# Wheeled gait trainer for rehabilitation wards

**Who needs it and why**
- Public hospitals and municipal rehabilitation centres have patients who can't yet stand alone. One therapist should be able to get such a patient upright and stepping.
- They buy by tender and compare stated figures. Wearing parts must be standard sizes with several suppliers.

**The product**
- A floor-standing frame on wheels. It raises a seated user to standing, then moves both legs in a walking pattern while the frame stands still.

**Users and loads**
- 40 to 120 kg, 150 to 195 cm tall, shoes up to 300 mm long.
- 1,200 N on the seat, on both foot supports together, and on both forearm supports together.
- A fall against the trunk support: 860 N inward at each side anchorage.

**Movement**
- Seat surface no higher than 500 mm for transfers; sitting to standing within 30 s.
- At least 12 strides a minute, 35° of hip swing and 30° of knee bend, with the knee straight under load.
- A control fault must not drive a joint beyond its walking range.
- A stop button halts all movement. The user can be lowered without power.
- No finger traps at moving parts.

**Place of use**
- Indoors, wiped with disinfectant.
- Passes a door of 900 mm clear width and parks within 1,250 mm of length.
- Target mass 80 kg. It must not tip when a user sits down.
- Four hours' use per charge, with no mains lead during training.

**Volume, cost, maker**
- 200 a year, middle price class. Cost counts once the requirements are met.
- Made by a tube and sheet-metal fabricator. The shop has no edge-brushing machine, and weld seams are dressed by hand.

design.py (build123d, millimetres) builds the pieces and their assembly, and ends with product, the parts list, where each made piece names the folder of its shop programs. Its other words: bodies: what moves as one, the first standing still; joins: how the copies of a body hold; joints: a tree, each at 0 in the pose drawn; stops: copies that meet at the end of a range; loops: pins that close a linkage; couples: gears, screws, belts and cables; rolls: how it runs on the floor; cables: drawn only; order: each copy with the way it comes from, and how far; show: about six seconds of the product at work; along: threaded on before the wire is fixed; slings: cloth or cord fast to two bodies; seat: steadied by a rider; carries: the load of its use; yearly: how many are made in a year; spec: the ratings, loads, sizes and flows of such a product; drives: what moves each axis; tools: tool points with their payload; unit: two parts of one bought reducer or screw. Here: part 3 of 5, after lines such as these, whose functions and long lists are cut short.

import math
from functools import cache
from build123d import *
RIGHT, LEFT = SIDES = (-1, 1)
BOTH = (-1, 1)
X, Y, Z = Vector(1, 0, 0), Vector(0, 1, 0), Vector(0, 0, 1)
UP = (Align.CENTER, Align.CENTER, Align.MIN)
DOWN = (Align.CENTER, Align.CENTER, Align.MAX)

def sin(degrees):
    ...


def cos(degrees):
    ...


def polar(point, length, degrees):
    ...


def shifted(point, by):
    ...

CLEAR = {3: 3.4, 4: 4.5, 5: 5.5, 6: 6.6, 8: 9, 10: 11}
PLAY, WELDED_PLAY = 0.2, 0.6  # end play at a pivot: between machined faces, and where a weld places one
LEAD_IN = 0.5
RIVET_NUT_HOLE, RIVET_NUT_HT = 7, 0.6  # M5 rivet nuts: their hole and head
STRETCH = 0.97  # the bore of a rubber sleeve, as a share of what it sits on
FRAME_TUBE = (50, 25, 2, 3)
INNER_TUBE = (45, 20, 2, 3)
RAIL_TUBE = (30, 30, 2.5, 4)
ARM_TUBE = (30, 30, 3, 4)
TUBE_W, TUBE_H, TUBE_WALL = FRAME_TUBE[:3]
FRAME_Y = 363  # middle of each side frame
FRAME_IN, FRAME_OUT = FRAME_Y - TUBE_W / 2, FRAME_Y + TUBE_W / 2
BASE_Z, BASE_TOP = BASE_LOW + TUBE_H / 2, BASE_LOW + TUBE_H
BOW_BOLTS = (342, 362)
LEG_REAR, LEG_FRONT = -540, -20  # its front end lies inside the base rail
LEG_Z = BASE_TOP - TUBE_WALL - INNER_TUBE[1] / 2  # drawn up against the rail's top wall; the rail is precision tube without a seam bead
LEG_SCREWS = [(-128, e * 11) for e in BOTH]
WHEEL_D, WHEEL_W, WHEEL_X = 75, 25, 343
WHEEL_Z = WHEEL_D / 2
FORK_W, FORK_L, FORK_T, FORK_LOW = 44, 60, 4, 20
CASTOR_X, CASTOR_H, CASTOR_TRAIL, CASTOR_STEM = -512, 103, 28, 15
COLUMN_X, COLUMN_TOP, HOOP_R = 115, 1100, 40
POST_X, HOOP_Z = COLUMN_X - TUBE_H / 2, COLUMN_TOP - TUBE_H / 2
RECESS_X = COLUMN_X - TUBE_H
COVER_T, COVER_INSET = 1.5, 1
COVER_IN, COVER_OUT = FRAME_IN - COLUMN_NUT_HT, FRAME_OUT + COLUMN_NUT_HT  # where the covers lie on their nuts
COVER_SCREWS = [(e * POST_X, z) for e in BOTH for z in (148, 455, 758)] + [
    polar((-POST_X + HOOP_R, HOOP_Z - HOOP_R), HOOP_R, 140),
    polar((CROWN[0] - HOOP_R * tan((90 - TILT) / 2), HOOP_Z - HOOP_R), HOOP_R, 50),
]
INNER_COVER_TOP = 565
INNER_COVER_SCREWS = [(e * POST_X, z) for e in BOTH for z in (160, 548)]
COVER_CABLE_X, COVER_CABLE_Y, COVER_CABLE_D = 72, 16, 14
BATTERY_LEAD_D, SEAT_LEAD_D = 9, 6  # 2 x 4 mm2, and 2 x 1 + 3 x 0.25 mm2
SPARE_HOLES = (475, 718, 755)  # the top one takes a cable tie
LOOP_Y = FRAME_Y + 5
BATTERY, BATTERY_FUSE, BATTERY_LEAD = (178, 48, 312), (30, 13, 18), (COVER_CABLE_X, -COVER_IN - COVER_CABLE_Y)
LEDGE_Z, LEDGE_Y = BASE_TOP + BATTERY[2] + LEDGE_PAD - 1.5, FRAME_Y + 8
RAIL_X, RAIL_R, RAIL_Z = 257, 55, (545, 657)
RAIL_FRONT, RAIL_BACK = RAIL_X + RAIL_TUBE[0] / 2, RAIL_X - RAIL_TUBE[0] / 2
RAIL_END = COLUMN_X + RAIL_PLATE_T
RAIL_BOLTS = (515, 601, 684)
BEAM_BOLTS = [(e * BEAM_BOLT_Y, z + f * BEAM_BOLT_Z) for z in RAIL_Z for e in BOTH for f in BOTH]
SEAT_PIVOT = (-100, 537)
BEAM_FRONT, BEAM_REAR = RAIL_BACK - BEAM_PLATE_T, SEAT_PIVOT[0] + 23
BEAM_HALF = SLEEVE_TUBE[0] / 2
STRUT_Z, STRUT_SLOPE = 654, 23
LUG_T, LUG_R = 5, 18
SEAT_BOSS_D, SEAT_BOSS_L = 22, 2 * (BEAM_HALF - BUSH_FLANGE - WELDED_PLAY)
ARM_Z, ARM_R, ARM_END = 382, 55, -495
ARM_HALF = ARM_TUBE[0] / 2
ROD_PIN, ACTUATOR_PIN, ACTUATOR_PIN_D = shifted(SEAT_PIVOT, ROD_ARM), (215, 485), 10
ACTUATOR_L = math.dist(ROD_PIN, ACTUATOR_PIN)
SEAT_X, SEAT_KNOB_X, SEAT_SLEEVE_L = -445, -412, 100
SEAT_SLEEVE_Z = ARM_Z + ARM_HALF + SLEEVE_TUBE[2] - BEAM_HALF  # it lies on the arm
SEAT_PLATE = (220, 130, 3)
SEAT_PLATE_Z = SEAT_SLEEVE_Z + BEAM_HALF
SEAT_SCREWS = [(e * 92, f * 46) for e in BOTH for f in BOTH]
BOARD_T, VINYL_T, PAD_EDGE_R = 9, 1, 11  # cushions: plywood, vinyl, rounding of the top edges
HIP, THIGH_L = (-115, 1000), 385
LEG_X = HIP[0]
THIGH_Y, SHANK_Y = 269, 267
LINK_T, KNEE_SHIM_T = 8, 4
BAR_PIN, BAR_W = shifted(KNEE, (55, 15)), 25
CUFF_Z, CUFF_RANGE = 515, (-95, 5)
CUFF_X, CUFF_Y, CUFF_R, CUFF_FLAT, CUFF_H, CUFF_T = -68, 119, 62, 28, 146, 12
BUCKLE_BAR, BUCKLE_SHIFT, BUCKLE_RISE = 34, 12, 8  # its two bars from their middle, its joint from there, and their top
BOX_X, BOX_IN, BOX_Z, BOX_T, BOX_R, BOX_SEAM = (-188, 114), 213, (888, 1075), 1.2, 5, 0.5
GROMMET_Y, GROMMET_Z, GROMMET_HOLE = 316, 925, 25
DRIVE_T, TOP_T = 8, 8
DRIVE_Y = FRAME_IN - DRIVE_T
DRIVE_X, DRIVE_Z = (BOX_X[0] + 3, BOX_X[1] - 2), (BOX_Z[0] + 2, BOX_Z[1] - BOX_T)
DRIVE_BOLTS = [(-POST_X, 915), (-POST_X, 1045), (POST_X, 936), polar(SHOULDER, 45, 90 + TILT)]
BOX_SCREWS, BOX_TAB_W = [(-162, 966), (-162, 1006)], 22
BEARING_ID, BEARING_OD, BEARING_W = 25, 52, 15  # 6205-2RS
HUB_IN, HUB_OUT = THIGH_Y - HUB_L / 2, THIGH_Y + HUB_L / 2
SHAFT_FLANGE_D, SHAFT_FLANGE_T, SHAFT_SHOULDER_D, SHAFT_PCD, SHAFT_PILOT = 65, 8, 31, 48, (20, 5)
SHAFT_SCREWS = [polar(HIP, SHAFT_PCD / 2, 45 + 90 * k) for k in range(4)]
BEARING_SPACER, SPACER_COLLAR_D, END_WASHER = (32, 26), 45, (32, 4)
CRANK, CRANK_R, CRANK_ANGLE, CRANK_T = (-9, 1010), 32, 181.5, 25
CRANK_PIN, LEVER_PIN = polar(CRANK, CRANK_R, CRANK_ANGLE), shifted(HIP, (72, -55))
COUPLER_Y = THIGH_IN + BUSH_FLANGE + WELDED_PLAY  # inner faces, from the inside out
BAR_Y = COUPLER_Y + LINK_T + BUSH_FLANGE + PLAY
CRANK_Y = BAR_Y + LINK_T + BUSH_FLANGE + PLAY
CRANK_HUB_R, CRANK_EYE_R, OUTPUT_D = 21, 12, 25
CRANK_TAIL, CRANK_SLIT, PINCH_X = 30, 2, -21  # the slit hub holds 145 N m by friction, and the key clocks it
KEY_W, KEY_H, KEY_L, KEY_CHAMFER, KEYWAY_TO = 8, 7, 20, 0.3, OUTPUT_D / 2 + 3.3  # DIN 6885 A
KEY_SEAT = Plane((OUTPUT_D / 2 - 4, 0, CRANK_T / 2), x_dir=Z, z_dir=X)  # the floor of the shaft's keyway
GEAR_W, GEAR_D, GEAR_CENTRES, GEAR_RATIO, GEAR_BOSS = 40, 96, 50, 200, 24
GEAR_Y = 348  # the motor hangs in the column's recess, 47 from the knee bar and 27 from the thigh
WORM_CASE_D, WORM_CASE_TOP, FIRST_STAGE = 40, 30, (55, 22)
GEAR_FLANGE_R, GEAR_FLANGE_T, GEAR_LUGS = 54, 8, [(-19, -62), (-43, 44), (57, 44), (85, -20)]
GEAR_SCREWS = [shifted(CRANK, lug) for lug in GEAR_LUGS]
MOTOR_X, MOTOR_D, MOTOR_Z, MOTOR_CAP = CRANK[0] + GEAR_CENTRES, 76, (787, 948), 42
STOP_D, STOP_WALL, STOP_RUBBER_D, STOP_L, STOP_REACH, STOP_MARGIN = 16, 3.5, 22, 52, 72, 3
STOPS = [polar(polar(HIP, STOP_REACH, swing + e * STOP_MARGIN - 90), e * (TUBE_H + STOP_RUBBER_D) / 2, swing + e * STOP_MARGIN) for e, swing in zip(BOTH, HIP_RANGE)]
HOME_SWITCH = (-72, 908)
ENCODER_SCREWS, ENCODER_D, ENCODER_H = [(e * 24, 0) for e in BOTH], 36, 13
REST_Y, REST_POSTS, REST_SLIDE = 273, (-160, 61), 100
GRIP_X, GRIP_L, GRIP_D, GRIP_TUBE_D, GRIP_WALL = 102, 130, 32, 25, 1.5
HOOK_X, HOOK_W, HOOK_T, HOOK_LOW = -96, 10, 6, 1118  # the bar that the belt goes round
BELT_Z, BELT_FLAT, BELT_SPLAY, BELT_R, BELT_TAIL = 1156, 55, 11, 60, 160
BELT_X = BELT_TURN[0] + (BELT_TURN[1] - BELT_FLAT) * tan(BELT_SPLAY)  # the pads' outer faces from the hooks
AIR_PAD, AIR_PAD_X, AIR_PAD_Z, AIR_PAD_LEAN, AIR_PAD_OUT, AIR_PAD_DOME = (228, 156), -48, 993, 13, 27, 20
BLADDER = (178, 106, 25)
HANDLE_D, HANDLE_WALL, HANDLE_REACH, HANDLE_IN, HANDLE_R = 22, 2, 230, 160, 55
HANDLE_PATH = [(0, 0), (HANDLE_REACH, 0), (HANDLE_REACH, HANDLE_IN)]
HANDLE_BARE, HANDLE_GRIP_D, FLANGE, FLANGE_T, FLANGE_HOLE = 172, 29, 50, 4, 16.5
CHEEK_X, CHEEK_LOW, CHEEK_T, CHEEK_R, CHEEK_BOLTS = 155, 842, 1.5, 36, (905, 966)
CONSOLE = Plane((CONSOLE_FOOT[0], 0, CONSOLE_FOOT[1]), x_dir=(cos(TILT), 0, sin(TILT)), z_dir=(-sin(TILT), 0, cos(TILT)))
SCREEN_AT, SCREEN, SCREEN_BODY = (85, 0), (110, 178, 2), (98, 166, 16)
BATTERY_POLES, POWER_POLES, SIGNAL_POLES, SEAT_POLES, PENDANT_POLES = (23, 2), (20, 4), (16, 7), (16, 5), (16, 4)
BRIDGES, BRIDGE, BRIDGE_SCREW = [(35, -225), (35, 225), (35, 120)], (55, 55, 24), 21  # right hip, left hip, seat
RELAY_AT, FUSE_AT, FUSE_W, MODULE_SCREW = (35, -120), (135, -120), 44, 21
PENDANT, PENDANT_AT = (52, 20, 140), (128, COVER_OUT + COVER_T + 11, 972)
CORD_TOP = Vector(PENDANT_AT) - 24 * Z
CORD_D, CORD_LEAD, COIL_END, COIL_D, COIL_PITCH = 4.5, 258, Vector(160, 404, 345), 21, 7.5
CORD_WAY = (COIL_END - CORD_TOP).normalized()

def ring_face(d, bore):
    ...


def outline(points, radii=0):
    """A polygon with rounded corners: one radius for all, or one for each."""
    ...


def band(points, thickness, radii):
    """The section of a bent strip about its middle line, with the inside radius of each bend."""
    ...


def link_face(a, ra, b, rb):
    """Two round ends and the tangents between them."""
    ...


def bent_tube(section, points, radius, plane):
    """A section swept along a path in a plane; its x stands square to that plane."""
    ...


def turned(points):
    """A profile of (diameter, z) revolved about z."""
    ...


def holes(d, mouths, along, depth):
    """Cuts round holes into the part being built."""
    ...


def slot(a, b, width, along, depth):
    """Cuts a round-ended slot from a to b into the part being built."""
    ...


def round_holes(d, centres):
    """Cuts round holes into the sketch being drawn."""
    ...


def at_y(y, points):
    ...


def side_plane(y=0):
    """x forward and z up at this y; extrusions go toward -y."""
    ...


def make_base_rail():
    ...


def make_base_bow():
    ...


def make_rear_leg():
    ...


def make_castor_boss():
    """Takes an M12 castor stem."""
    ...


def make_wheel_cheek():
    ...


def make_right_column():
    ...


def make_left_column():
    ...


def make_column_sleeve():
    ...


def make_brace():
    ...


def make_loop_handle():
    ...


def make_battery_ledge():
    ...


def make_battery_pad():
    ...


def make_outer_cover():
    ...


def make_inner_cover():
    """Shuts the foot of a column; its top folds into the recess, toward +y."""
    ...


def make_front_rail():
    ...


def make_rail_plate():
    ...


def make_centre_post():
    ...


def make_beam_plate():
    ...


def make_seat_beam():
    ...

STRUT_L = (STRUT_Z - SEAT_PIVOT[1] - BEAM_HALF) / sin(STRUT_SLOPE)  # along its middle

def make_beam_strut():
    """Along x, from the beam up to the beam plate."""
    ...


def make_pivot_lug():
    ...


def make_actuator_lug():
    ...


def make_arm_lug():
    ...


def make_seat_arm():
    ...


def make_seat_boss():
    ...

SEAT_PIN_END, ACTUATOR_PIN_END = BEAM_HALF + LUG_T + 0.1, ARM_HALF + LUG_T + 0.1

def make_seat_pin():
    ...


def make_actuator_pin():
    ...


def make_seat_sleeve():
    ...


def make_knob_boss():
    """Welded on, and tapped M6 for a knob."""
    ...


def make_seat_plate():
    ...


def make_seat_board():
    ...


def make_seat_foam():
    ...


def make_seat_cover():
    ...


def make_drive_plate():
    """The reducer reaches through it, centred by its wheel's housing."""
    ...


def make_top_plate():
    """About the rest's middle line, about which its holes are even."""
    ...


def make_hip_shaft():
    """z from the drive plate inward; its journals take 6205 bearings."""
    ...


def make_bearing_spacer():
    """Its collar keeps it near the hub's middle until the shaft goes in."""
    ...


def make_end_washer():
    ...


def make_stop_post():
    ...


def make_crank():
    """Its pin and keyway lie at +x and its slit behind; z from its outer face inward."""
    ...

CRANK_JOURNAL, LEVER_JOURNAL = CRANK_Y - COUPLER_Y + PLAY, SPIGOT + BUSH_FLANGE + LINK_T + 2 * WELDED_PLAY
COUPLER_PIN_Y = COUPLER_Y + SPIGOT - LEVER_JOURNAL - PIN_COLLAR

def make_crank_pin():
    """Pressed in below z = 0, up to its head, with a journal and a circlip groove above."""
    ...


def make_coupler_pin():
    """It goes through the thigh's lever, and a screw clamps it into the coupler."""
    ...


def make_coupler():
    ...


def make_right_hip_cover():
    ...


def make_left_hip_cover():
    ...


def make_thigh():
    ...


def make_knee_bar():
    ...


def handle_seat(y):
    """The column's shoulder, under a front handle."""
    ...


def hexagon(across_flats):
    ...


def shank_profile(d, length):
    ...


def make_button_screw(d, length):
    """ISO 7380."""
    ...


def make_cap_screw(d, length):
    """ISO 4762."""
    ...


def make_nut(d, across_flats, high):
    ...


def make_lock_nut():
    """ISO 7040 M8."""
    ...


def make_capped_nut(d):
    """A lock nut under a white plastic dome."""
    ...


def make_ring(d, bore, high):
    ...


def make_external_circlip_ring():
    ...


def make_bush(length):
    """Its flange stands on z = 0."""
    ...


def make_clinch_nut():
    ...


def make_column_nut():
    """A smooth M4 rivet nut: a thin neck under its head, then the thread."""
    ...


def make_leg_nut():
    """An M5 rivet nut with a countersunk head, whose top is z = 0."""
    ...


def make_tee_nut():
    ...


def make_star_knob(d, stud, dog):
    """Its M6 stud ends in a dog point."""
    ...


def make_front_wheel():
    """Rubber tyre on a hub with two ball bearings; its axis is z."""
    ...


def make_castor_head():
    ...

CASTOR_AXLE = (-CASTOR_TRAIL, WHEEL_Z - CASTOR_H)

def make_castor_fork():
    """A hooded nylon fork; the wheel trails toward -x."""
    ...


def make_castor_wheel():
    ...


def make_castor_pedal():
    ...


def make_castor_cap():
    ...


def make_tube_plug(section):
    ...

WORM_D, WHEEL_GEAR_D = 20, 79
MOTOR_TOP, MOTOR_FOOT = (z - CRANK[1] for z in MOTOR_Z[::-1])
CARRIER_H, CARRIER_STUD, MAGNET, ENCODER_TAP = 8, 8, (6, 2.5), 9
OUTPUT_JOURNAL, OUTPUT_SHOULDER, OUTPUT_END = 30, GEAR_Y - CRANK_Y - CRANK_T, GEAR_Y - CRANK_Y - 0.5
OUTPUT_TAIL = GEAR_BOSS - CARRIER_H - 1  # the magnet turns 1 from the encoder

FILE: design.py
@cache
def make_reducer_case(s):
    """Its flange lies on the drive plate's inner face, and its nose carries the shaft up to the crank."""
    out = s * Y
    with BuildPart() as case:
        with Locations(Plane.XZ):
            Cylinder(GEAR_D / 2, GEAR_W)
        for d, way, length in ((60, out, GEAR_BOSS), (52, -out, OUTPUT_SHOULDER - 1)):
            with Locations(Plane((0, 0, 0), z_dir=way)):
                Cylinder(d / 2, length, align=UP)
        with BuildSketch(side_plane(s * (DRIVE_Y - GEAR_Y))):
            for end in GEAR_LUGS:
                add(link_face((0, 0), GEAR_FLANGE_R, end, 10))
            round_holes(CLEAR[8], GEAR_LUGS)
        extrude(amount=GEAR_FLANGE_T, dir=-out)
        with Locations((GEAR_CENTRES, 0, MOTOR_TOP)):
            Cylinder(WORM_CASE_D / 2, WORM_CASE_TOP - MOTOR_TOP, align=UP)
            Cylinder(FIRST_STAGE[0] / 2, FIRST_STAGE[1], align=UP)  # planetary, 5:1 ahead of the 40:1 worm
        with Locations(Plane.XZ):
            Cylinder(WHEEL_GEAR_D / 2 + 2, 20, mode=Mode.SUBTRACT)
        holes(WORM_D + 3, [(GEAR_CENTRES, 0, -23)], Z, 46)
        holes(12.1, [(GEAR_CENTRES, 0, MOTOR_TOP)], Z, WORM_CASE_TOP - MOTOR_TOP - 2)
        holes(OUTPUT_JOURNAL + 0.1, [out * GEAR_BOSS], -out, GEAR_BOSS + OUTPUT_SHOULDER)
        holes(3, at_y(s * GEAR_BOSS, ENCODER_SCREWS), -out, ENCODER_TAP)
    return case.part


@cache
def make_reducer_output():
    """Shaft and bronze worm wheel; z toward the crank, the keyway at +x."""
    d, shaft = OUTPUT_JOURNAL, OUTPUT_D - 0.01
    with BuildPart() as output:
        add(turned([(0, -OUTPUT_TAIL), (d, -OUTPUT_TAIL), (d, -9.9), (40, -9.9), (40, -8), (WHEEL_GEAR_D, -8), (WHEEL_GEAR_D, 8), (40, 8), (40, 9.9), (d, 9.9), (d, OUTPUT_SHOULDER),
                    (shaft, OUTPUT_SHOULDER), (shaft, OUTPUT_END - LEAD_IN), (shaft - 1, OUTPUT_END), (0, OUTPUT_END)]))
        slot(*[KEY_SEAT.origin + (OUTPUT_SHOULDER + e * (KEY_L - KEY_W) / 2) * Z for e in BOTH], KEY_W, X, KEY_H)
        holes(6, [(0, 0, -OUTPUT_TAIL)], Z, CARRIER_STUD + 2)
    return output.part


@cache
def make_key():
    with BuildPart() as key:
        with BuildSketch():
            SlotOverall(KEY_L, KEY_W)
        extrude(amount=KEY_H)
        chamfer(key.faces().sort_by(Axis.Z)[0].edges() + key.faces().sort_by(Axis.Z)[-1].edges(), KEY_CHAMFER)
    return key.part


@cache
def make_motor_stator():
    low = MOTOR_FOOT + MOTOR_CAP
    return turned([(12.1, low), (MOTOR_D - 3, low), (MOTOR_D - 3, low + 4), (MOTOR_D, low + 4), (MOTOR_D, MOTOR_TOP - 2), (MOTOR_D - 4, MOTOR_TOP), (12.1, MOTOR_TOP), (12.1, MOTOR_TOP - 8), (54, MOTOR_TOP - 8), (54, low + 8), (12.1, low + 8)])


@cache
def make_motor_rotor():
    """Armature, shaft and worm."""
    low = MOTOR_FOOT + MOTOR_CAP
    return turned([(0, low - 24), (12, low - 24), (12, low + 8.2), (24, low + 8.2), (24, low + 28), (53, low + 28), (53, MOTOR_TOP - 16), (16, MOTOR_TOP - 16), (16, MOTOR_TOP - 8.2), (12, MOTOR_TOP - 8.2),
                   (12, -22), (WORM_D, -22), (WORM_D, 22), (12, 22), (12, WORM_CASE_TOP - 3), (0, WORM_CASE_TOP - 3)])


@cache
def make_motor_brake():
    low = MOTOR_FOOT + MOTOR_CAP
    return turned([(12.1, low), (12.1, low - 29), (56, low - 29), (56, low - 12), (50, low - 12), (50, low - 4), (56, low - 4), (56, low)])


@cache
def make_motor_cap():
    top = MOTOR_FOOT + MOTOR_CAP + 4
    with BuildPart() as cap:
        add(turned([(0, MOTOR_FOOT), (MOTOR_D - 2, MOTOR_FOOT), (MOTOR_D, MOTOR_FOOT + 1), (MOTOR_D, top), (MOTOR_D - 3, top), (MOTOR_D - 3, MOTOR_FOOT + 1.5), (0, MOTOR_FOOT + 1.5)]))
        holes(11, [(0, 0, MOTOR_FOOT + 16)], X, MOTOR_D)  # for the brake's release
    return cap.part


CAP_SCREWS = [Plane((*polar((0, 0), MOTOR_D / 2, turn), MOTOR_FOOT + 10), z_dir=(cos(turn), sin(turn), 0)) for turn in (40, 220)]


@cache
def make_cap_screw_head():
    """Of a screw that holds the motor's cap."""
    return turned([(0, 0), (7, 0), (7, 0.6), (4.5, 1.8), (0, 2)])


@cache
def make_crank_encoder():
    with BuildPart() as encoder:
        with BuildSketch():
            add(link_face(ENCODER_SCREWS[0], 5, ENCODER_SCREWS[1], 5))
            round_holes(CLEAR[3], ENCODER_SCREWS)
        extrude(amount=3)
        Cylinder(ENCODER_D / 2, ENCODER_H, align=UP)
    return encoder.part


@cache
def make_magnet_carrier():
    """Aluminium, so that the steel shaft doesn't short the magnet's field."""
    with BuildPart() as carrier:
        add(turned(shank_profile(6, CARRIER_STUD) + [(0, 0)]))
        extrude(hexagon(10), CARRIER_H)
        holes(MAGNET[0], [(0, 0, CARRIER_H)], -Z, MAGNET[1])
    return carrier.part


@cache
def make_encoder_magnet():
    with BuildPart() as magnet:
        Cylinder(MAGNET[0] / 2, MAGNET[1], align=DOWN)
    return magnet.part


@cache
def make_home_switch():
    """M12 x 1 barrel; z from the drive plate's inner face to its sensing end."""
    tip = DRIVE_Y - THIGH_Y - TUBE_W / 2 - 2
    return turned([(0, tip - 52), (9, tip - 52), (12, tip - 48), (12, tip), (0, tip)])


@cache
def make_grommet(hole, bore, t):
    return turned([(bore, -t - 2), (hole + 1, -t - 2), (hole + 3, -t), (hole, -t), (hole, 0), (hole + 5, 0), (hole + 3, 2), (bore, 2)])


@cache
def make_battery():
    """Its lead leaves by the holder of the 40 A fuse, on top of its case."""
    with BuildPart() as battery:
        Box(*BATTERY, align=UP)
        fillet(battery.edges().filter_by(Axis.Z), 5)
        with BuildSketch(Plane((BATTERY_LEAD[0], BATTERY_LEAD[1] + FRAME_Y, BATTERY[2]))):
            RectangleRounded(*BATTERY_FUSE[:2], 3)
        extrude(amount=BATTERY_FUSE[2])
    return battery.part


# The actuator has its origin on the fixed pin (along y); the rod points to +x and the motor to -z
ACTUATOR_TUBE_END, ACTUATOR_ROD_START, ACTUATOR_MOTOR_X, ACTUATOR_EYE, ACTUATOR_W = ACTUATOR_L - 48, 88, 68, 29, 54


@cache
def make_actuator_housing():
    with BuildPart() as housing:
        extrude(Plane.XZ * link_face((0, 0), 12, (30, 0), 14), ACTUATOR_EYE / 2, both=True)
        extrude(Plane.XZ * outline([(28, -28), (106, -28), (106, 24), (28, 24)], 8), ACTUATOR_W / 2, both=True)
        with Locations((ACTUATOR_MOTOR_X, 0, -28)):
            Cylinder(ACTUATOR_W / 2 + 0.5, 88, align=DOWN)
        fillet(housing.edges().group_by(Axis.Z)[0], 5)
        holes(ACTUATOR_PIN_D + 0.1, [(0, -ARM_HALF, 0)], Y, 2 * ARM_HALF)
        holes(25.2, [(ACTUATOR_ROD_START - PLAY, 0, 0)], X, 20)
    return housing.part


@cache
def make_actuator_tube():
    with BuildPart() as tube:
        extrude(Plane.YZ.offset(106) * ring_face(38, 25.2), ACTUATOR_TUBE_END - 106)
    return tube.part


@cache
def make_actuator_rod():
    with BuildPart() as rod:
        extrude(Plane.YZ.offset(ACTUATOR_ROD_START) * ring_face(25, 16), ACTUATOR_L - ACTUATOR_ROD_START - 20)
        extrude(Plane.XZ * link_face((ACTUATOR_L - 14, 0), 12.5, (ACTUATOR_L, 0), 12), ACTUATOR_EYE / 2, both=True)
        holes(ACTUATOR_PIN_D + 0.1, [(ACTUATOR_L, -ARM_HALF, 0)], Y, 2 * ARM_HALF)
    return rod.part


@cache
def make_lowering_ring():
    """Turned by hand, it screws the rod in under its load and lets the seat down without power"""
    with BuildPart() as ring:
        with BuildSketch(Plane.YZ.offset(ACTUATOR_TUBE_END + 2)):
            add(ring_face(32, 25))
            with PolarLocations(17, 12):
                Circle(2, mode=Mode.SUBTRACT)
        extrude(amount=16)
    return ring.part


@cache
def make_upright_grip():
    bore = STRETCH * GRIP_TUBE_D
    return turned([(bore, 0), (GRIP_D, 0), (GRIP_D, GRIP_L - 2), (GRIP_D - 4, GRIP_L), (0, GRIP_L), (0, GRIP_L - 3), (bore, GRIP_L - 3)])


@cache
def make_handle_grip():
    with BuildPart() as grip:
        add(bent_tube(ring_face(HANDLE_GRIP_D, STRETCH * HANDLE_D), [(HANDLE_BARE, 0), *HANDLE_PATH[1:]], HANDLE_R, Plane.XY))
        with Locations(Plane((*HANDLE_PATH[-1], 0), z_dir=Y)):
            Cylinder(HANDLE_GRIP_D / 2, 3, align=UP)
    return grip.part


SIDE_RELEASE_BUCKLE_STRAP = 50  # width of the strap
SIDE_RELEASE_BUCKLE_W = 57  # width
SIDE_RELEASE_BUCKLE_H = 10  # thickness
SIDE_RELEASE_BUCKLE_L = 78  # length, closed
SIDE_RELEASE_BUCKLE_SOCKET = 51  # length of the socket
SIDE_RELEASE_BUCKLE_SLOT = 4.6  # length of a strap slot
SIDE_RELEASE_BUCKLE_BAR = 5  # width of a strap bar
SIDE_RELEASE_BUCKLE_WALL = 1.8  # wall over the prongs
SIDE_RELEASE_BUCKLE_RING = 9  # length of the socket's closed mouth


def make_side_release_buckle_socket():
    deep = SIDE_RELEASE_BUCKLE_SOCKET - 1.6 * SIDE_RELEASE_BUCKLE_BAR - SIDE_RELEASE_BUCKLE_SLOT  # the pocket for the prongs
    with BuildPart() as socket:
        with BuildSketch():
            with Locations((-SIDE_RELEASE_BUCKLE_SOCKET / 2, 0)):
                RectangleRounded(SIDE_RELEASE_BUCKLE_SOCKET, SIDE_RELEASE_BUCKLE_W, 0.1 * SIDE_RELEASE_BUCKLE_W)
            for side in (-1, 1):  # bays where fingers reach the prongs
                with Locations((-SIDE_RELEASE_BUCKLE_RING - 0.45 * (deep - SIDE_RELEASE_BUCKLE_RING), side * SIDE_RELEASE_BUCKLE_W * 0.62)):
                    Ellipse(0.42 * (deep - SIDE_RELEASE_BUCKLE_RING), 0.27 * SIDE_RELEASE_BUCKLE_W, mode=Mode.SUBTRACT)
        extrude(amount=SIDE_RELEASE_BUCKLE_H)
        with BuildSketch(Plane.XZ):  # side view: thinner towards the strap
            Polygon((0, 0), (0, SIDE_RELEASE_BUCKLE_H), (-deep * 0.7, SIDE_RELEASE_BUCKLE_H), (-SIDE_RELEASE_BUCKLE_SOCKET, 0.72 * SIDE_RELEASE_BUCKLE_H), (-SIDE_RELEASE_BUCKLE_SOCKET, 0.28 * SIDE_RELEASE_BUCKLE_H), (-deep * 0.7, 0), align=None)
        extrude(amount=SIDE_RELEASE_BUCKLE_W, both=True, mode=Mode.INTERSECT)
        fillet(socket.faces().sort_by(Axis.Z)[-1].edges() + socket.faces().sort_by(Axis.Z)[0].edges(), 0.06 * SIDE_RELEASE_BUCKLE_H)
        with Locations((-deep / 2, 0, SIDE_RELEASE_BUCKLE_H / 2)):
            Box(deep, 0.84 * SIDE_RELEASE_BUCKLE_W, SIDE_RELEASE_BUCKLE_H - 2 * SIDE_RELEASE_BUCKLE_WALL, mode=Mode.SUBTRACT)
        with Locations((-SIDE_RELEASE_BUCKLE_RING - 0.43 * (deep - SIDE_RELEASE_BUCKLE_RING), 0, SIDE_RELEASE_BUCKLE_H / 2)):  # the windows at the sides
            Box(0.86 * (deep - SIDE_RELEASE_BUCKLE_RING), SIDE_RELEASE_BUCKLE_W + 1, SIDE_RELEASE_BUCKLE_H - 2 * SIDE_RELEASE_BUCKLE_WALL, mode=Mode.SUBTRACT)
        with Locations((-SIDE_RELEASE_BUCKLE_SOCKET + SIDE_RELEASE_BUCKLE_BAR + SIDE_RELEASE_BUCKLE_SLOT / 2, 0)):
            Box(SIDE_RELEASE_BUCKLE_SLOT, SIDE_RELEASE_BUCKLE_STRAP + 1, 3 * SIDE_RELEASE_BUCKLE_H, mode=Mode.SUBTRACT)
    return socket.part


def make_side_release_buckle_plug():
    tip, base = SIDE_RELEASE_BUCKLE_SOCKET - 1.6 * SIDE_RELEASE_BUCKLE_BAR - SIDE_RELEASE_BUCKLE_SLOT - 1, SIDE_RELEASE_BUCKLE_L - SIDE_RELEASE_BUCKLE_SOCKET
    arm, thick = 0.42 * SIDE_RELEASE_BUCKLE_W - 0.2, 0.09 * SIDE_RELEASE_BUCKLE_W
    with BuildPart() as plug:
        with BuildSketch(Plane.XY.offset(SIDE_RELEASE_BUCKLE_WALL + 0.2)):
            for side in (-1, 1):  # prongs, each with a shoulder behind the socket's mouth
                with BuildLine():
                    Polyline((1, side * (arm - thick)), (1, side * arm), (-SIDE_RELEASE_BUCKLE_RING - 0.2, side * arm), (-SIDE_RELEASE_BUCKLE_RING - 0.2, side * SIDE_RELEASE_BUCKLE_W / 2))
                    Spline((-SIDE_RELEASE_BUCKLE_RING - 0.2, side * SIDE_RELEASE_BUCKLE_W / 2), (-0.5 * (SIDE_RELEASE_BUCKLE_RING + tip), side * 0.47 * SIDE_RELEASE_BUCKLE_W), (-tip, side * 0.24 * SIDE_RELEASE_BUCKLE_W))
                    Polyline((-tip, side * 0.24 * SIDE_RELEASE_BUCKLE_W), (-tip, side * 0.17 * SIDE_RELEASE_BUCKLE_W), (-0.5 * (SIDE_RELEASE_BUCKLE_RING + tip), side * (arm - thick)), (1, side * (arm - thick)))
                make_face()
            with Locations((1 - tip * 0.42, 0)):
                Rectangle(tip * 0.84, 0.12 * SIDE_RELEASE_BUCKLE_W)  # the guide between them
        extrude(amount=SIDE_RELEASE_BUCKLE_H - 2 * SIDE_RELEASE_BUCKLE_WALL - 0.4)
        with BuildSketch(Plane.XZ):  # side view of the half that stays outside
            Polygon((0.1, 0), (0.1, SIDE_RELEASE_BUCKLE_H), (0.2 * base, SIDE_RELEASE_BUCKLE_H), (base, 0.7 * SIDE_RELEASE_BUCKLE_H), (base, 0.3 * SIDE_RELEASE_BUCKLE_H), (0.2 * base, 0), align=None)
        extrude(amount=SIDE_RELEASE_BUCKLE_W / 2, both=True)
        fillet(plug.edges().group_by(Axis.X)[-1].filter_by(Axis.Z), 0.1 * SIDE_RELEASE_BUCKLE_W)
        with Locations(*[(base - SIDE_RELEASE_BUCKLE_BAR - SIDE_RELEASE_BUCKLE_SLOT / 2 - k * (SIDE_RELEASE_BUCKLE_BAR + SIDE_RELEASE_BUCKLE_SLOT), 0) for k in (0, 1)]):
            Box(SIDE_RELEASE_BUCKLE_SLOT, SIDE_RELEASE_BUCKLE_STRAP + 1, 3 * SIDE_RELEASE_BUCKLE_H, mode=Mode.SUBTRACT)
    return plug.part


@cache
def make_air_bladder():
    with BuildPart() as bladder:
        Box(*BLADDER, align=UP)
        chamfer(bladder.edges().group_by(Axis.Z)[-1], 6, 22)
        offset(amount=-0.5)
    return bladder.part


@cache
def make_bulb():
    """Squeeze bulb with its release valve; it hangs from z = 0."""
    with BuildPart() as bulb:
        with BuildSketch(Plane.XZ):
            with BuildLine():
                Polyline((7, -20), (5, -18), (5, 0), (0, 0), (0, -88), (5, -88))
                Spline((5, -88), (17, -76), (20, -58), (15, -36), (7, -20))
            make_face()
        revolve(axis=Axis.Z)
        with Locations(Plane((0, 0, -10), z_dir=X)):
            Cylinder(5, 14, align=UP)
    return bulb.part


@cache
def make_screen():
    with BuildPart() as screen:
        Box(*SCREEN, align=UP)
        Box(*SCREEN_BODY, align=DOWN)
        add(make_screen_glass(), mode=Mode.SUBTRACT)
    return screen.part


@cache
def make_screen_glass():
    with BuildPart() as glass:
        with Locations((0, 0, SCREEN[2])):
            Box(87, 155, 1, align=DOWN)
    return glass.part


@cache
def make_stop_body():
    return turned([(0, -36), (20, -36), (20, -14), (22, -14), (22, 0), (28, 0), (28, 4), (16, 4), (16, 8), (0, 8)])


@cache
def make_stop_head():
    return turned([(0, 8), (30, 8), (32, 10), (32, 17), (28, 20), (0, 21)])


def contacts(d, count):
    """A connector's pin diameter, and the places of its pins: six at most in a ring, and one more in the middle."""
    pin, ring = {16: 1.5, 20: 2.5, 23: 4}[d], min(count, 6)
    return pin, [(*polar((0, 0), (d - pin) / 2 - 3.2, 360 * k / ring), 2) for k in range(ring)] + [(0, 0, 2)] * (count - ring)


def plug_contacts(d, count):
    pin, places = contacts(d, count)
    holes(pin + 0.05, places, Z, 8)


@cache
def make_socket(d, count):
    """A round panel socket, from inside; z from the panel's inner face outward."""
    pin, places = contacts(d, count)
    with BuildPart() as socket:
        add(turned([(0, -10), (d - 4, -10), (d - 4, -2.5), (d + 3, -2.5), (d + 3, 0), (d, 0), (d, 12), (d - 3, 12), (d - 3, 2), (0, 2)]))
        with Locations(*places):
            Cylinder(pin / 2, 7, align=UP)
    return socket.part


def plug_nose(d):
    """The profile that enters a socket, and the coupling ring's thread."""
    return [(0, 2), (d - 3.2, 2), (d - 3.2, 12), (d, 12), (d, 6)]


@cache
def make_plug(d, count):
    with BuildPart() as plug:
        add(turned(plug_nose(d) + [(d + 3, 6), (d + 3, 16), (d, 17), (d - 1, 32), (d - 5, 34), (d - 5, 38), (d - 2, 38), (d - 2, 44), (0, 44)]))
        plug_contacts(d, count)
    return plug.part


@cache
def make_battery_plug():
    with BuildPart() as plug:
        add(turned(plug_nose(BATTERY_POLES[0]) + [(28, 6), (28, 12.5), (0, 12.5)]))
        plug_contacts(*BATTERY_POLES)
        with BuildSketch(Plane.XY.offset(12.5)):
            RectangleRounded(26, 32, 5)
        extrude(amount=30)
        with Locations((0, 0, 42.5)):
            Cone(11, 6.5, 26, align=UP)
    return plug.part


DUST_RING_T = 1

@cache
def make_dust_cap():
    """Its ring lies under the battery socket's nut, and it hangs open toward +x."""
    d, t, hinge, droop = BATTERY_POLES[0], DUST_RING_T, (22, DUST_RING_T / 2), 35
    end = polar(hinge, 20, droop)
    with BuildPart() as cap:
        extrude(ring_face(d + 7, d), t)
        extrude(Plane.XZ * band([(d / 2 + 1, t / 2), hinge, polar(hinge, 10, droop)], t, 3), 4, both=True)
        with Locations(Plane((end[0], 0, end[1]), z_dir=(-sin(droop), 0, cos(droop))).offset(-t)):
            add(turned([(0, 0), (d + 3, 0), (d + 3, 7), (d, 7), (d, 2), (0, 2)]))
    return cap.part


@cache
def make_pendant_plug():
    """Angled, toward +x."""
    with BuildPart() as plug:
        add(turned(plug_nose(PENDANT_POLES[0]) + [(19, 6), (19, 32), (0, 32)]))
        plug_contacts(*PENDANT_POLES)
        with Locations(Plane((0, 0, 25), z_dir=X)):
            Cone(6.5, 4, 30, align=UP)
    return plug.part


@cache
def make_rocker():
    with BuildPart() as rocker:
        Box(19, 12.7, 11, align=DOWN)
        Box(7.8, 4.8, 17, align=DOWN)
        Box(21, 15, 2, align=UP)
        extrude(Plane.XZ * outline([(-8.3, 2), (8.3, 2), (8.3, 5), (-8.3, 3)]), 5, both=True)
    return rocker.part


@cache
def make_charge_socket():
    return turned([(0, -13), (6.5, -13), (6.5, -8), (8, -8), (8, 0), (10, 0), (10, 2), (5.7, 2), (5.7, -7), (0, -7)])


@cache
def make_bridge():
    """A potted H-bridge with fins on top, between its screw terminals."""
    with BuildPart() as bridge:
        Box(*BRIDGE[:2], 12, align=UP)
        with Locations((0, 0, 12)):
            with GridLocations(0, 6, 1, 7):
                Box(30, 2, BRIDGE[2] - 12, align=UP)
            with GridLocations(45, 0, 2, 1):
                Box(9, 30, 9, align=UP)
        holes(3, [(e * BRIDGE_SCREW, e * BRIDGE_SCREW, 0) for e in BOTH], Z, 8)
    return bridge.part


@cache
def make_module(width, high):
    """A relay or fuse holder on a foot with two tapped holes."""
    with BuildPart() as module:
        Box(width, 2 * MODULE_SCREW + 10, 7, align=UP)
        Box(width, 30, high, align=UP)
        holes(3, [(0, e * MODULE_SCREW, 0) for e in BOTH], Z, 7)
    return module.part


PENDANT_KEYS = [(e * 11, 62 + 16 * k) for e in BOTH for k in range(5)]


@cache
def make_pendant():
    """Standing on z = 0, its keys toward +y."""
    w, d, h = PENDANT
    with BuildPart() as pendant:
        Box(w, d, h, align=UP)
        fillet(pendant.edges().filter_by(Axis.Y), 8)
        chamfer(pendant.edges().group_by(Axis.Y)[-1], 2)
        Cone(3.5, 5, 24, align=DOWN)
        holes(CORD_D, [CORD_TOP - PENDANT_AT - 3 * CORD_WAY], CORD_WAY, 4)
        with Locations((6, -d / 2, h / 4)):  # the magnet that it hangs by
            Box(w / 2, PENDANT_AT[1] - d / 2 - FRAME_OUT, h / 3, align=(Align.CENTER, Align.MAX, Align.CENTER))
    return pendant.part


@cache
def make_pendant_key():
    return turned([(0, 0), (12, 0), (10, 1.2), (0, 1.6)])


@cache
def make_coil():
    """The pendant's cord, along z: straight, then coiled."""
    length = (COIL_END - CORD_TOP).length
    turns = int((length - CORD_LEAD) / COIL_PITCH)
    start = length - turns * COIL_PITCH
    wave = [(d, start + k * COIL_PITCH + z) for k in range(turns) for d, z in ((COIL_D - 8, 0), (COIL_D - 1, 1.5), (COIL_D, COIL_PITCH / 2), (COIL_D - 1, COIL_PITCH - 1.5))]
    return turned([(0, -3), (CORD_D, -3), (CORD_D, start), *wave, (COIL_D - 8, length), (0, length)])


@cache
def make_cable_tie():
    """Round a front rail and the cable under it; z along the rail."""
    with BuildPart() as tie:
        with BuildSketch():
            RectangleRounded(RAIL_TUBE[0] + 2, RAIL_TUBE[1] + 2, RAIL_TUBE[3] + 1)
            RectangleRounded(*RAIL_TUBE[:2], RAIL_TUBE[3], mode=Mode.SUBTRACT)
            with Locations((0, -RAIL_TUBE[1] / 2 - SEAT_LEAD_D / 2 - 1)):
                add(ring_face(SEAT_LEAD_D + 2, SEAT_LEAD_D + 0.2))
        extrude(amount=1.75, both=True)
    return tie.part


COLUMN_TIE_Z, COLUMN_LEADS = SPARE_HOLES[2], {RIGHT: BATTERY_LEAD_D, LEFT: SEAT_LEAD_D}


@cache
def make_column_tie(lead):
    """Through a column's spare hole, round its inner wall and the lead on that; y from that wall toward the hole."""
    x, y, r = TUBE_H / 2, TUBE_W / 2 - 4.1, FRAME_TUBE[3]
    with BuildPart() as tie:
        with BuildSketch():
            add(outline([(-x - 1, -1), (x + 1, -1), (x + 1, y + 1), (-x - 1, y + 1)], [r + 1, r + 1, 1, 1]))
            with Locations((0, -lead / 2 - 1)):
                add(ring_face(lead + 2, lead + 0.2))
            add(outline([(-x, 0), (x, 0), (x, y), (-x, y)], [r, r, 0, 0]), mode=Mode.SUBTRACT)
        extrude(amount=1.75, both=True)
    return tie.part


# Two strip brushes keep clothes and dust out of each hip box, which is open below; they are no finger guard
BRUSH_Z, BRUSH_BACK = BOX_Z[0] + 5, (4, 8)
INNER_BRUSH, OUTER_BRUSH = (BOX_X[0] + 7, BOX_X[1] - 7), (DRIVE_X[0], MOTOR_X - MOTOR_D / 2 - 1)


@cache
def make_brush(ends, reach):
    """Its back lies on y = 0."""
    with BuildPart() as brush, Locations((sum(ends) / 2, 0, 0)):
        for size in (BRUSH_BACK, (reach, 2)):
            Box(ends[1] - ends[0], *size, align=(Align.CENTER, Align.MIN, Align.CENTER))
    return brush.part

# ---------------------------------------------------------------- places


def facing(point, way, x_dir=None):
    """Puts a piece's origin at the point and its z along the way."""
    return Plane(point, x_dir=x_dir, z_dir=way).location


def inward(s, y, xz, x_dir=X):
    return facing((xz[0], s * y, xz[1]), -s * Y, x_dir)


def outward(s, y, xz, x_dir=X):
    return facing((xz[0], s * y, xz[1]), s * Y, x_dir)


def toward(a, b):
    return Vector(b[0] - a[0], 0, b[1] - a[1]).normalized()


def beside(s, y, x=0, z=0):
    return Pos(x, s * y, z)


def turned_over(s):
    return Rot(X=0 if s == LEFT else 180)


def in_console(xy, z=0, down=False):
    return CONSOLE.location * Pos(*xy, z) * Rot(X=180 * down)


def handle_place(s):
    return facing(handle_seat(s * FRAME_Y).offset(RIVET_NUT_HT + FLANGE_T).origin, -s * CONSOLE.z_dir, CONSOLE.x_dir)


def cuff_place(s):
    return beside(s, CUFF_Y, CUFF_X, CUFF_Z)


def post_place(s, x):
    """Its +x points inward."""
    return beside(s, REST_Y, x) * Rot(Z=-90 * s)


def air_place(s):
    return facing((AIR_PAD_X, s * (BOX_IN - AIR_PAD_OUT), AIR_PAD_Z), (0, s * cos(AIR_PAD_LEAN), -sin(AIR_PAD_LEAN)), -s * X)


def crank_place(s):
    return inward(s, CRANK_Y + CRANK_T, CRANK, CRANK_WAY)


def motor_cap_place(s):
    return beside(s, GEAR_Y, MOTOR_X, CRANK[1]) * Rot(Z=-90 * s)


def castor_place(s):
    return beside(s, FRAME_Y, CASTOR_X, CASTOR_H)


CRANK_WAY = toward(CRANK, CRANK_PIN)
SEAT_PLACE = Pos(SEAT_X, 0, SEAT_PLATE_Z + SEAT_PLATE[2])
ACTUATOR_WAY = toward(ACTUATOR_PIN, ROD_PIN)
ACTUATOR_PLACE = facing((ACTUATOR_PIN[0], 0, ACTUATOR_PIN[1]), Y.cross(ACTUATOR_WAY), ACTUATOR_WAY)
STRUT_PLACE = Pos(BEAM_FRONT - STRUT_L * cos(STRUT_SLOPE), 0, SEAT_PIVOT[1] + BEAM_HALF) * Rot(Y=-STRUT_SLOPE)
TRUNK_PLACES = [Pos(HOOK_X, 0, 0) * Rot(Z=turn) for turn in (0, 180)]  # front, back
BUCKLE_PLACES = [place * facing((-back, BUCKLE_SHIFT, 0), -X, Y) for place, back in ((cuff_place(RIGHT), CUFF_R), (cuff_place(LEFT), CUFF_R), (Pos(HOOK_X, 0, BELT_Z), BELT_X))]
PIN_ENDS = [(pin, e * end, e) for pin, end in ((SEAT_PIVOT, SEAT_PIN_END), (ROD_PIN, ACTUATOR_PIN_END), (ACTUATOR_PIN, ACTUATOR_PIN_END)) for e in BOTH]
SHANK_REAR, SHANK_FRONT = LEG_X - TUBE_H / 2, LEG_X + TUBE_H / 2
TIES = [((RAIL_X, 115, RAIL_Z[0]), Y, -X), ((RAIL_X, 290, RAIL_Z[0]), Y, -X), ((150, FRAME_Y, RAIL_Z[0]), X, Y)]
WASHER_T = {6: 1.6, 8: 1.6, 10: 2}
SEAT_STUD, SEAT_DOG, REST_STUD, REST_DOG = 40, 4.5, 12, 3

# ---------------------------------------------------------------- assembly
# Where a line gives copies for both sides, the right side's come first.

if __name__ == "__main__":
    assembly = Compound(children=[
        *[beside(s, FRAME_Y, z=BASE_Z) * make_base_rail() for s in SIDES],  # Base rail
        beside(RIGHT, FRAME_Y) * make_right_column(),  # Right column-1
        beside(LEFT, FRAME_Y) * make_left_column(),  # Left column-1
        *[facing((RECESS_X, s * FRAME_Y, z), X) * make_column_sleeve() for s in SIDES for z in RAIL_BOLTS + CHEEK_BOLTS],  # Column sleeve
        *[beside(s, FRAME_Y) * make_brace() for s in SIDES],  # Brace
        *[beside(s, LOOP_Y) * make_loop_handle() for s in SIDES],  # Loop handle
        *[beside(s, FRAME_Y + e * (FORK_W - FORK_T) / 2, WHEEL_X) * make_wheel_cheek() for s in SIDES for e in BOTH],  # Wheel cheek
        beside(RIGHT, LEDGE_Y, z=LEDGE_Z) * make_battery_ledge(),  # Battery ledge-1
        beside(RIGHT, LEDGE_Y, z=LEDGE_Z) * make_battery_pad(),  # Battery pad-1
        beside(RIGHT, FRAME_Y, z=BASE_TOP) * make_battery(),  # Battery-1
        Pos(0, 0, BASE_Z) * make_base_bow(),  # Base bow-1
        *[outward(s, FRAME_OUT, (x, BASE_Z)) * make_button_screw(8, 60) for s in SIDES for x in BOW_BOLTS],  # Bow bolt
        *[inward(s, FRAME_IN, (x, BASE_Z)) * make_capped_nut(8) for s in SIDES for x in BOW_BOLTS],  # Bow nut
        *[outward(s, FRAME_Y, (WHEEL_X, WHEEL_Z)) * make_front_wheel() for s in SIDES],  # Front wheel
        *[outward(s, FRAME_Y + FORK_W / 2, (WHEEL_X, WHEEL_Z)) * make_button_screw(8, 55) for s in SIDES],  # Axle bolt
        *[inward(s, FRAME_Y - FORK_W / 2, (WHEEL_X, WHEEL_Z)) * make_lock_nut() for s in SIDES],  # Axle nut
        *[beside(s, FRAME_Y, z=LEG_Z) * make_rear_leg() for s in SIDES],  # Rear leg
        *[castor_place(s) * make_castor_boss() for s in SIDES],  # Castor boss
        *[facing((LEG_REAR, s * FRAME_Y, LEG_Z), -X, Y) * make_tube_plug(INNER_TUBE) for s in SIDES],  # Leg plug
        *[beside(s, FRAME_Y + y, x, LEG_Z + INNER_TUBE[1] / 2) * make_leg_nut() for s in SIDES for x, y in LEG_SCREWS],  # Leg nut
        *[beside(s, FRAME_Y + y, x, BASE_TOP) * make_button_screw(5, 16) for s in SIDES for x, y in LEG_SCREWS],  # Leg screw
        *[castor_place(s) * make_castor_head() for s in SIDES],  # Castor head
        *[castor_place(s) * make_castor_fork() for s in SIDES],  # Castor fork
        *[castor_place(s) * make_castor_pedal() for s in SIDES],  # Castor pedal
        *[castor_place(s) * outward(e, 22, CASTOR_AXLE) * make_castor_cap() for s in SIDES for e in BOTH],  # Castor cap
        *[castor_place(s) * outward(1, 0, CASTOR_AXLE) * make_castor_wheel() for s in SIDES],  # Castor wheel
        *[place * make_column_nut() for s in SIDES for place in [outward(s, FRAME_OUT, p) for p in COVER_SCREWS] + [inward(s, FRAME_IN, p) for p in INNER_COVER_SCREWS]],  # Column nut
        *[beside(s, COVER_OUT + COVER_T / 2) * make_outer_cover() for s in SIDES],  # Outer cover
        *[outward(s, COVER_OUT + COVER_T, p) * make_button_screw(4, 12) for s in SIDES for p in COVER_SCREWS],  # Outer cover screw
        *[beside(s, COVER_IN) * Rot(Z=90 - 90 * s) * make_inner_cover() for s in SIDES],  # Inner cover
        *[inward(s, COVER_IN - COVER_T, p) * make_button_screw(4, 12) for s in SIDES for p in INNER_COVER_SCREWS],  # Inner cover screw
        Pos(*BATTERY_LEAD, INNER_COVER_TOP + COVER_T / 2) * make_grommet(COVER_CABLE_D, BATTERY_LEAD_D + 1, COVER_T),  # Battery grommet-1
        # front rails
        *[Pos(0, 0, z) * make_front_rail() for z in RAIL_Z],  # Front rail
        *[beside(s, FRAME_Y, COLUMN_X) * make_rail_plate() for s in SIDES],  # Rail plate
        Pos(RAIL_X, 0, RAIL_Z[0] + RAIL_TUBE[1] / 2) * make_centre_post(),  # Centre post-1
        *[facing((RAIL_END, s * FRAME_Y, z), X) * make_button_screw(8, 40) for s in SIDES for z in RAIL_BOLTS],  # Rail bolt
        *[facing((RECESS_X, s * FRAME_Y, z), -X) * make_lock_nut() for s in SIDES for z in RAIL_BOLTS],  # Rail nut
        *[facing(*tie) * make_cable_tie() for tie in TIES],  # Cable tie
        beside(RIGHT, FRAME_IN, POST_X, COLUMN_TIE_Z) * turned_over(RIGHT) * make_column_tie(BATTERY_LEAD_D),  # Battery tie-1
        beside(LEFT, FRAME_IN, POST_X, COLUMN_TIE_Z) * make_column_tie(SEAT_LEAD_D),  # Column tie-1
        # seat
        Pos(BEAM_FRONT, 0, 0) * make_beam_plate(),  # Beam plate-1
        Pos(0, 0, SEAT_PIVOT[1]) * make_seat_beam(),  # Seat beam-1
        STRUT_PLACE * make_beam_strut(),  # Beam strut-1
        *[beside(s, BEAM_HALF + LUG_T / 2) * make_pivot_lug() for s in SIDES],  # Pivot lug
        *[beside(s, ARM_HALF + LUG_T / 2) * make_actuator_lug() for s in SIDES],  # Actuator lug
        *[facing((RAIL_FRONT, y, z), X) * make_button_screw(6, 45) for y, z in BEAM_BOLTS],  # Beam bolt
        *[facing((BEAM_FRONT, y, z), -X) * make_capped_nut(6) for y, z in BEAM_BOLTS],  # Beam nut
        Pos(0, 0, 0) * make_seat_arm(),  # Seat arm-1
        facing((ARM_END, 0, ARM_Z), -X, Y) * make_tube_plug(ARM_TUBE),  # Arm plug-1
        outward(LEFT, 0, SEAT_PIVOT) * make_seat_boss(),  # Seat boss-1
        *[beside(s, ARM_HALF + LUG_T / 2) * make_arm_lug() for s in SIDES],  # Arm lug
        *[outward(s, SEAT_BOSS_L / 2, SEAT_PIVOT) * make_bush(12) for s in SIDES],  # Seat bush
        outward(LEFT, 0, SEAT_PIVOT) * make_seat_pin(),  # Seat pin-1
        *[outward(LEFT, 0, pin) * make_actuator_pin() for pin in (ROD_PIN, ACTUATOR_PIN)],  # Actuator pin
        *[outward(e, abs(y), pin) * make_ring(18, 6.4, WASHER_T[6]) for pin, y, e in PIN_ENDS],  # Pin washer
        *[outward(e, abs(y) + WASHER_T[6], pin) * make_button_screw(6, 10) for pin, y, e in PIN_ENDS],  # Pin screw
        ACTUATOR_PLACE * make_actuator_housing(),  # Actuator housing-1
        ACTUATOR_PLACE * make_actuator_tube(),  # Actuator tube-1
        ACTUATOR_PLACE * make_actuator_rod(),  # Actuator rod-1
        ACTUATOR_PLACE * make_lowering_ring(),  # Lowering ring-1
        Pos(SEAT_X, 0, SEAT_SLEEVE_Z) * make_seat_sleeve(),  # Seat sleeve-1
        Pos(SEAT_X, 0, SEAT_PLATE_Z) * make_seat_plate(),  # Seat plate-1
        facing((SEAT_KNOB_X, 0, SEAT_SLEEVE_Z - BEAM_HALF), -Z) * make_knob_boss(),  # Knob boss-1
        facing((SEAT_KNOB_X, 0, ARM_Z + ARM_HALF - ARM_TUBE[2] - SEAT_STUD), -Z) * make_star_knob(44, SEAT_STUD, SEAT_DOG),  # Seat knob-1
        SEAT_PLACE * make_seat_board(),  # Seat board-1
        SEAT_PLACE * make_seat_foam(),  # Seat foam-1
        SEAT_PLACE * make_seat_cover(),  # Seat cover-1
        *[SEAT_PLACE * Pos(x, y, BOARD_T) * make_tee_nut() for x, y in SEAT_SCREWS],  # Seat tee nut
        *[facing((SEAT_X + x, y, SEAT_PLATE_Z), -Z) * make_button_screw(6, 12) for x, y in SEAT_SCREWS],  # Seat screw
        # hip drives
        *[beside(s, DRIVE_Y + DRIVE_T / 2) * make_drive_plate() for s in SIDES],  # Drive plate
        *[beside(s, REST_Y, z=DRIVE_Z[1] - TOP_T / 2) * turned_over(s) * make_top_plate() for s in SIDES],  # Top plate
        *[outward(s, FRAME_IN + TUBE_WALL, p) * make_cap_screw(8, 10) for s in SIDES for p in DRIVE_BOLTS],  # Drive bolt
        *[inward(s, DRIVE_Y, HIP) * make_hip_shaft() for s in SIDES],  # Hip shaft
        *[inward(s, DRIVE_Y - SHAFT_FLANGE_T, p) * make_cap_screw(8, 16) for s in SIDES for p in SHAFT_SCREWS],  # Shaft screw
        *[inward(s, y, HIP) * make_ring(33.6, BEARING_ID, BEARING_W) for s in SIDES for y in (HUB_OUT, HUB_IN + BEARING_W)],  # Hip bearing inner
        *[inward(s, y, HIP) * make_ring(BEARING_OD, 33.8, BEARING_W) for s in SIDES for y in (HUB_OUT, HUB_IN + BEARING_W)],  # Hip bearing outer
        *[inward(s, THIGH_Y, HIP) * make_bearing_spacer() for s in SIDES],  # Bearing spacer
        *[inward(s, HUB_IN, HIP) * make_end_washer() for s in SIDES],  # End washer
        *[inward(s, HUB_IN - END_WASHER[1], HIP) * make_button_screw(8, 20) for s in SIDES],  # End screw
        beside(RIGHT, GEAR_Y, *CRANK) * make_reducer_case(RIGHT),  # Right reducer case-1
        beside(LEFT, GEAR_Y, *CRANK) * make_reducer_case(LEFT),  # Left reducer case-1
        *[inward(s, GEAR_Y, CRANK, CRANK_WAY) * make_reducer_output() for s in SIDES],  # Reducer output
        *[beside(s, GEAR_Y, MOTOR_X, CRANK[1]) * make_motor_stator() for s in SIDES],  # Motor stator
        *[beside(s, GEAR_Y, MOTOR_X, CRANK[1]) * make_motor_rotor() for s in SIDES],  # Motor rotor
        *[beside(s, GEAR_Y, MOTOR_X, CRANK[1]) * make_motor_brake() for s in SIDES],  # Motor brake
        *[motor_cap_place(s) * make_motor_cap() for s in SIDES],  # Motor cap
        *[motor_cap_place(s) * seat.location * make_cap_screw_head() for s in SIDES for seat in CAP_SCREWS],  # Motor cap screw
        *[inward(s, DRIVE_Y - GEAR_FLANGE_T, p) * make_cap_screw(8, 16) for s in SIDES for p in GEAR_SCREWS],  # Reducer screw
        *[outward(s, GEAR_Y + OUTPUT_TAIL, CRANK) * make_magnet_carrier() for s in SIDES],  # Magnet carrier
        *[outward(s, GEAR_Y + OUTPUT_TAIL + CARRIER_H, CRANK) * make_encoder_magnet() for s in SIDES],  # Encoder magnet
        *[outward(s, GEAR_Y + GEAR_BOSS, CRANK) * make_crank_encoder() for s in SIDES],  # Crank encoder
        *[outward(s, GEAR_Y + GEAR_BOSS + 3, shifted(CRANK, p)) * make_cap_screw(3, 10) for s in SIDES for p in ENCODER_SCREWS],  # Encoder screw
        *[inward(s, DRIVE_Y, HOME_SWITCH) * make_home_switch() for s in SIDES],  # Home switch
        *[place * make_nut(12, 17, 4) for s in SIDES for place in (inward(s, DRIVE_Y, HOME_SWITCH), outward(s, FRAME_IN, HOME_SWITCH))],  # Home switch nut
        *[inward(s, DRIVE_Y, p) * make_stop_post() for s in SIDES for p in STOPS],  # Stop post
        *[outward(s, DRIVE_Y - STOP_L, p) * make_ring(STOP_RUBBER_D, STRETCH * STOP_D, 20) for s in SIDES for p in STOPS],  # Stop rubber
        *[inward(s, DRIVE_Y - STOP_L, p) * make_cap_screw(8, 60) for s in SIDES for p in STOPS],  # Stop screw
        *[crank_place(s) * make_crank() for s in SIDES],  # Crank
        *[crank_place(s) * KEY_SEAT.location * make_key() for s in SIDES],  # Crank key
        *[crank_place(s) * facing((PINCH_X, CRANK_HUB_R, CRANK_T / 2), Y) * make_cap_screw(8, 40) for s in SIDES],  # Pinch screw
        *[inward(s, CRANK_Y, CRANK_PIN) * make_crank_pin() for s in SIDES],  # Crank pin
        *[outward(s, COUPLER_Y, CRANK_PIN, toward(CRANK_PIN, LEVER_PIN)) * make_coupler() for s in SIDES],  # Coupler
        *[outward(s, COUPLER_Y + LINK_T, CRANK_PIN) * make_bush(9) for s in SIDES],  # Coupler bush
        *[outward(s, COUPLER_PIN_Y, LEVER_PIN) * make_coupler_pin() for s in SIDES],  # Coupler pin
        *[inward(s, COUPLER_PIN_Y, LEVER_PIN) * make_cap_screw(8, 20) for s in SIDES],  # Coupler screw
        *[inward(s, CRANK_Y - CRANK_JOURNAL, CRANK_PIN) * make_external_circlip_ring() for s in SIDES],  # Circlip
        *[outward(s, BAR_Y, CRANK_PIN, toward(CRANK_PIN, BAR_PIN)) * make_knee_bar() for s in SIDES],  # Knee bar
        *[place * make_bush(9) for s in SIDES for place in (outward(s, BAR_Y + LINK_T, CRANK_PIN), inward(s, BAR_Y, BAR_PIN))],  # Bar bush
        beside(RIGHT, BOX_IN) * make_right_hip_cover(),  # Right hip cover-1
        beside(LEFT, BOX_IN) * make_left_hip_cover(),  # Left hip cover-1
        *[inward(s, DRIVE_Y - BOX_T, p) * make_clinch_nut() for s in SIDES for p in BOX_SCREWS],  # Cover nut
        *[outward(s, FRAME_IN, p) * make_button_screw(4, 12) for s in SIDES for p in BOX_SCREWS],  # Hip cover screw
        *[facing((BOX_X[1], s * GROMMET_Y, GROMMET_Z), X) * make_grommet(GROMMET_HOLE, 19, BOX_T) for s in SIDES],  # Grommet
        *[beside(s, BOX_IN + BOX_T, z=BRUSH_Z) * turned_over(s) * make_brush(INNER_BRUSH, 16) for s in SIDES],  # Inner brush
        *[beside(s, DRIVE_Y, z=BRUSH_Z) * turned_over(-s) * make_brush(OUTER_BRUSH, 34) for s in SIDES],  # Outer brush
        # legs
        *[beside(s, THIGH_Y) * make_thigh() for s in SIDES],  # Thigh
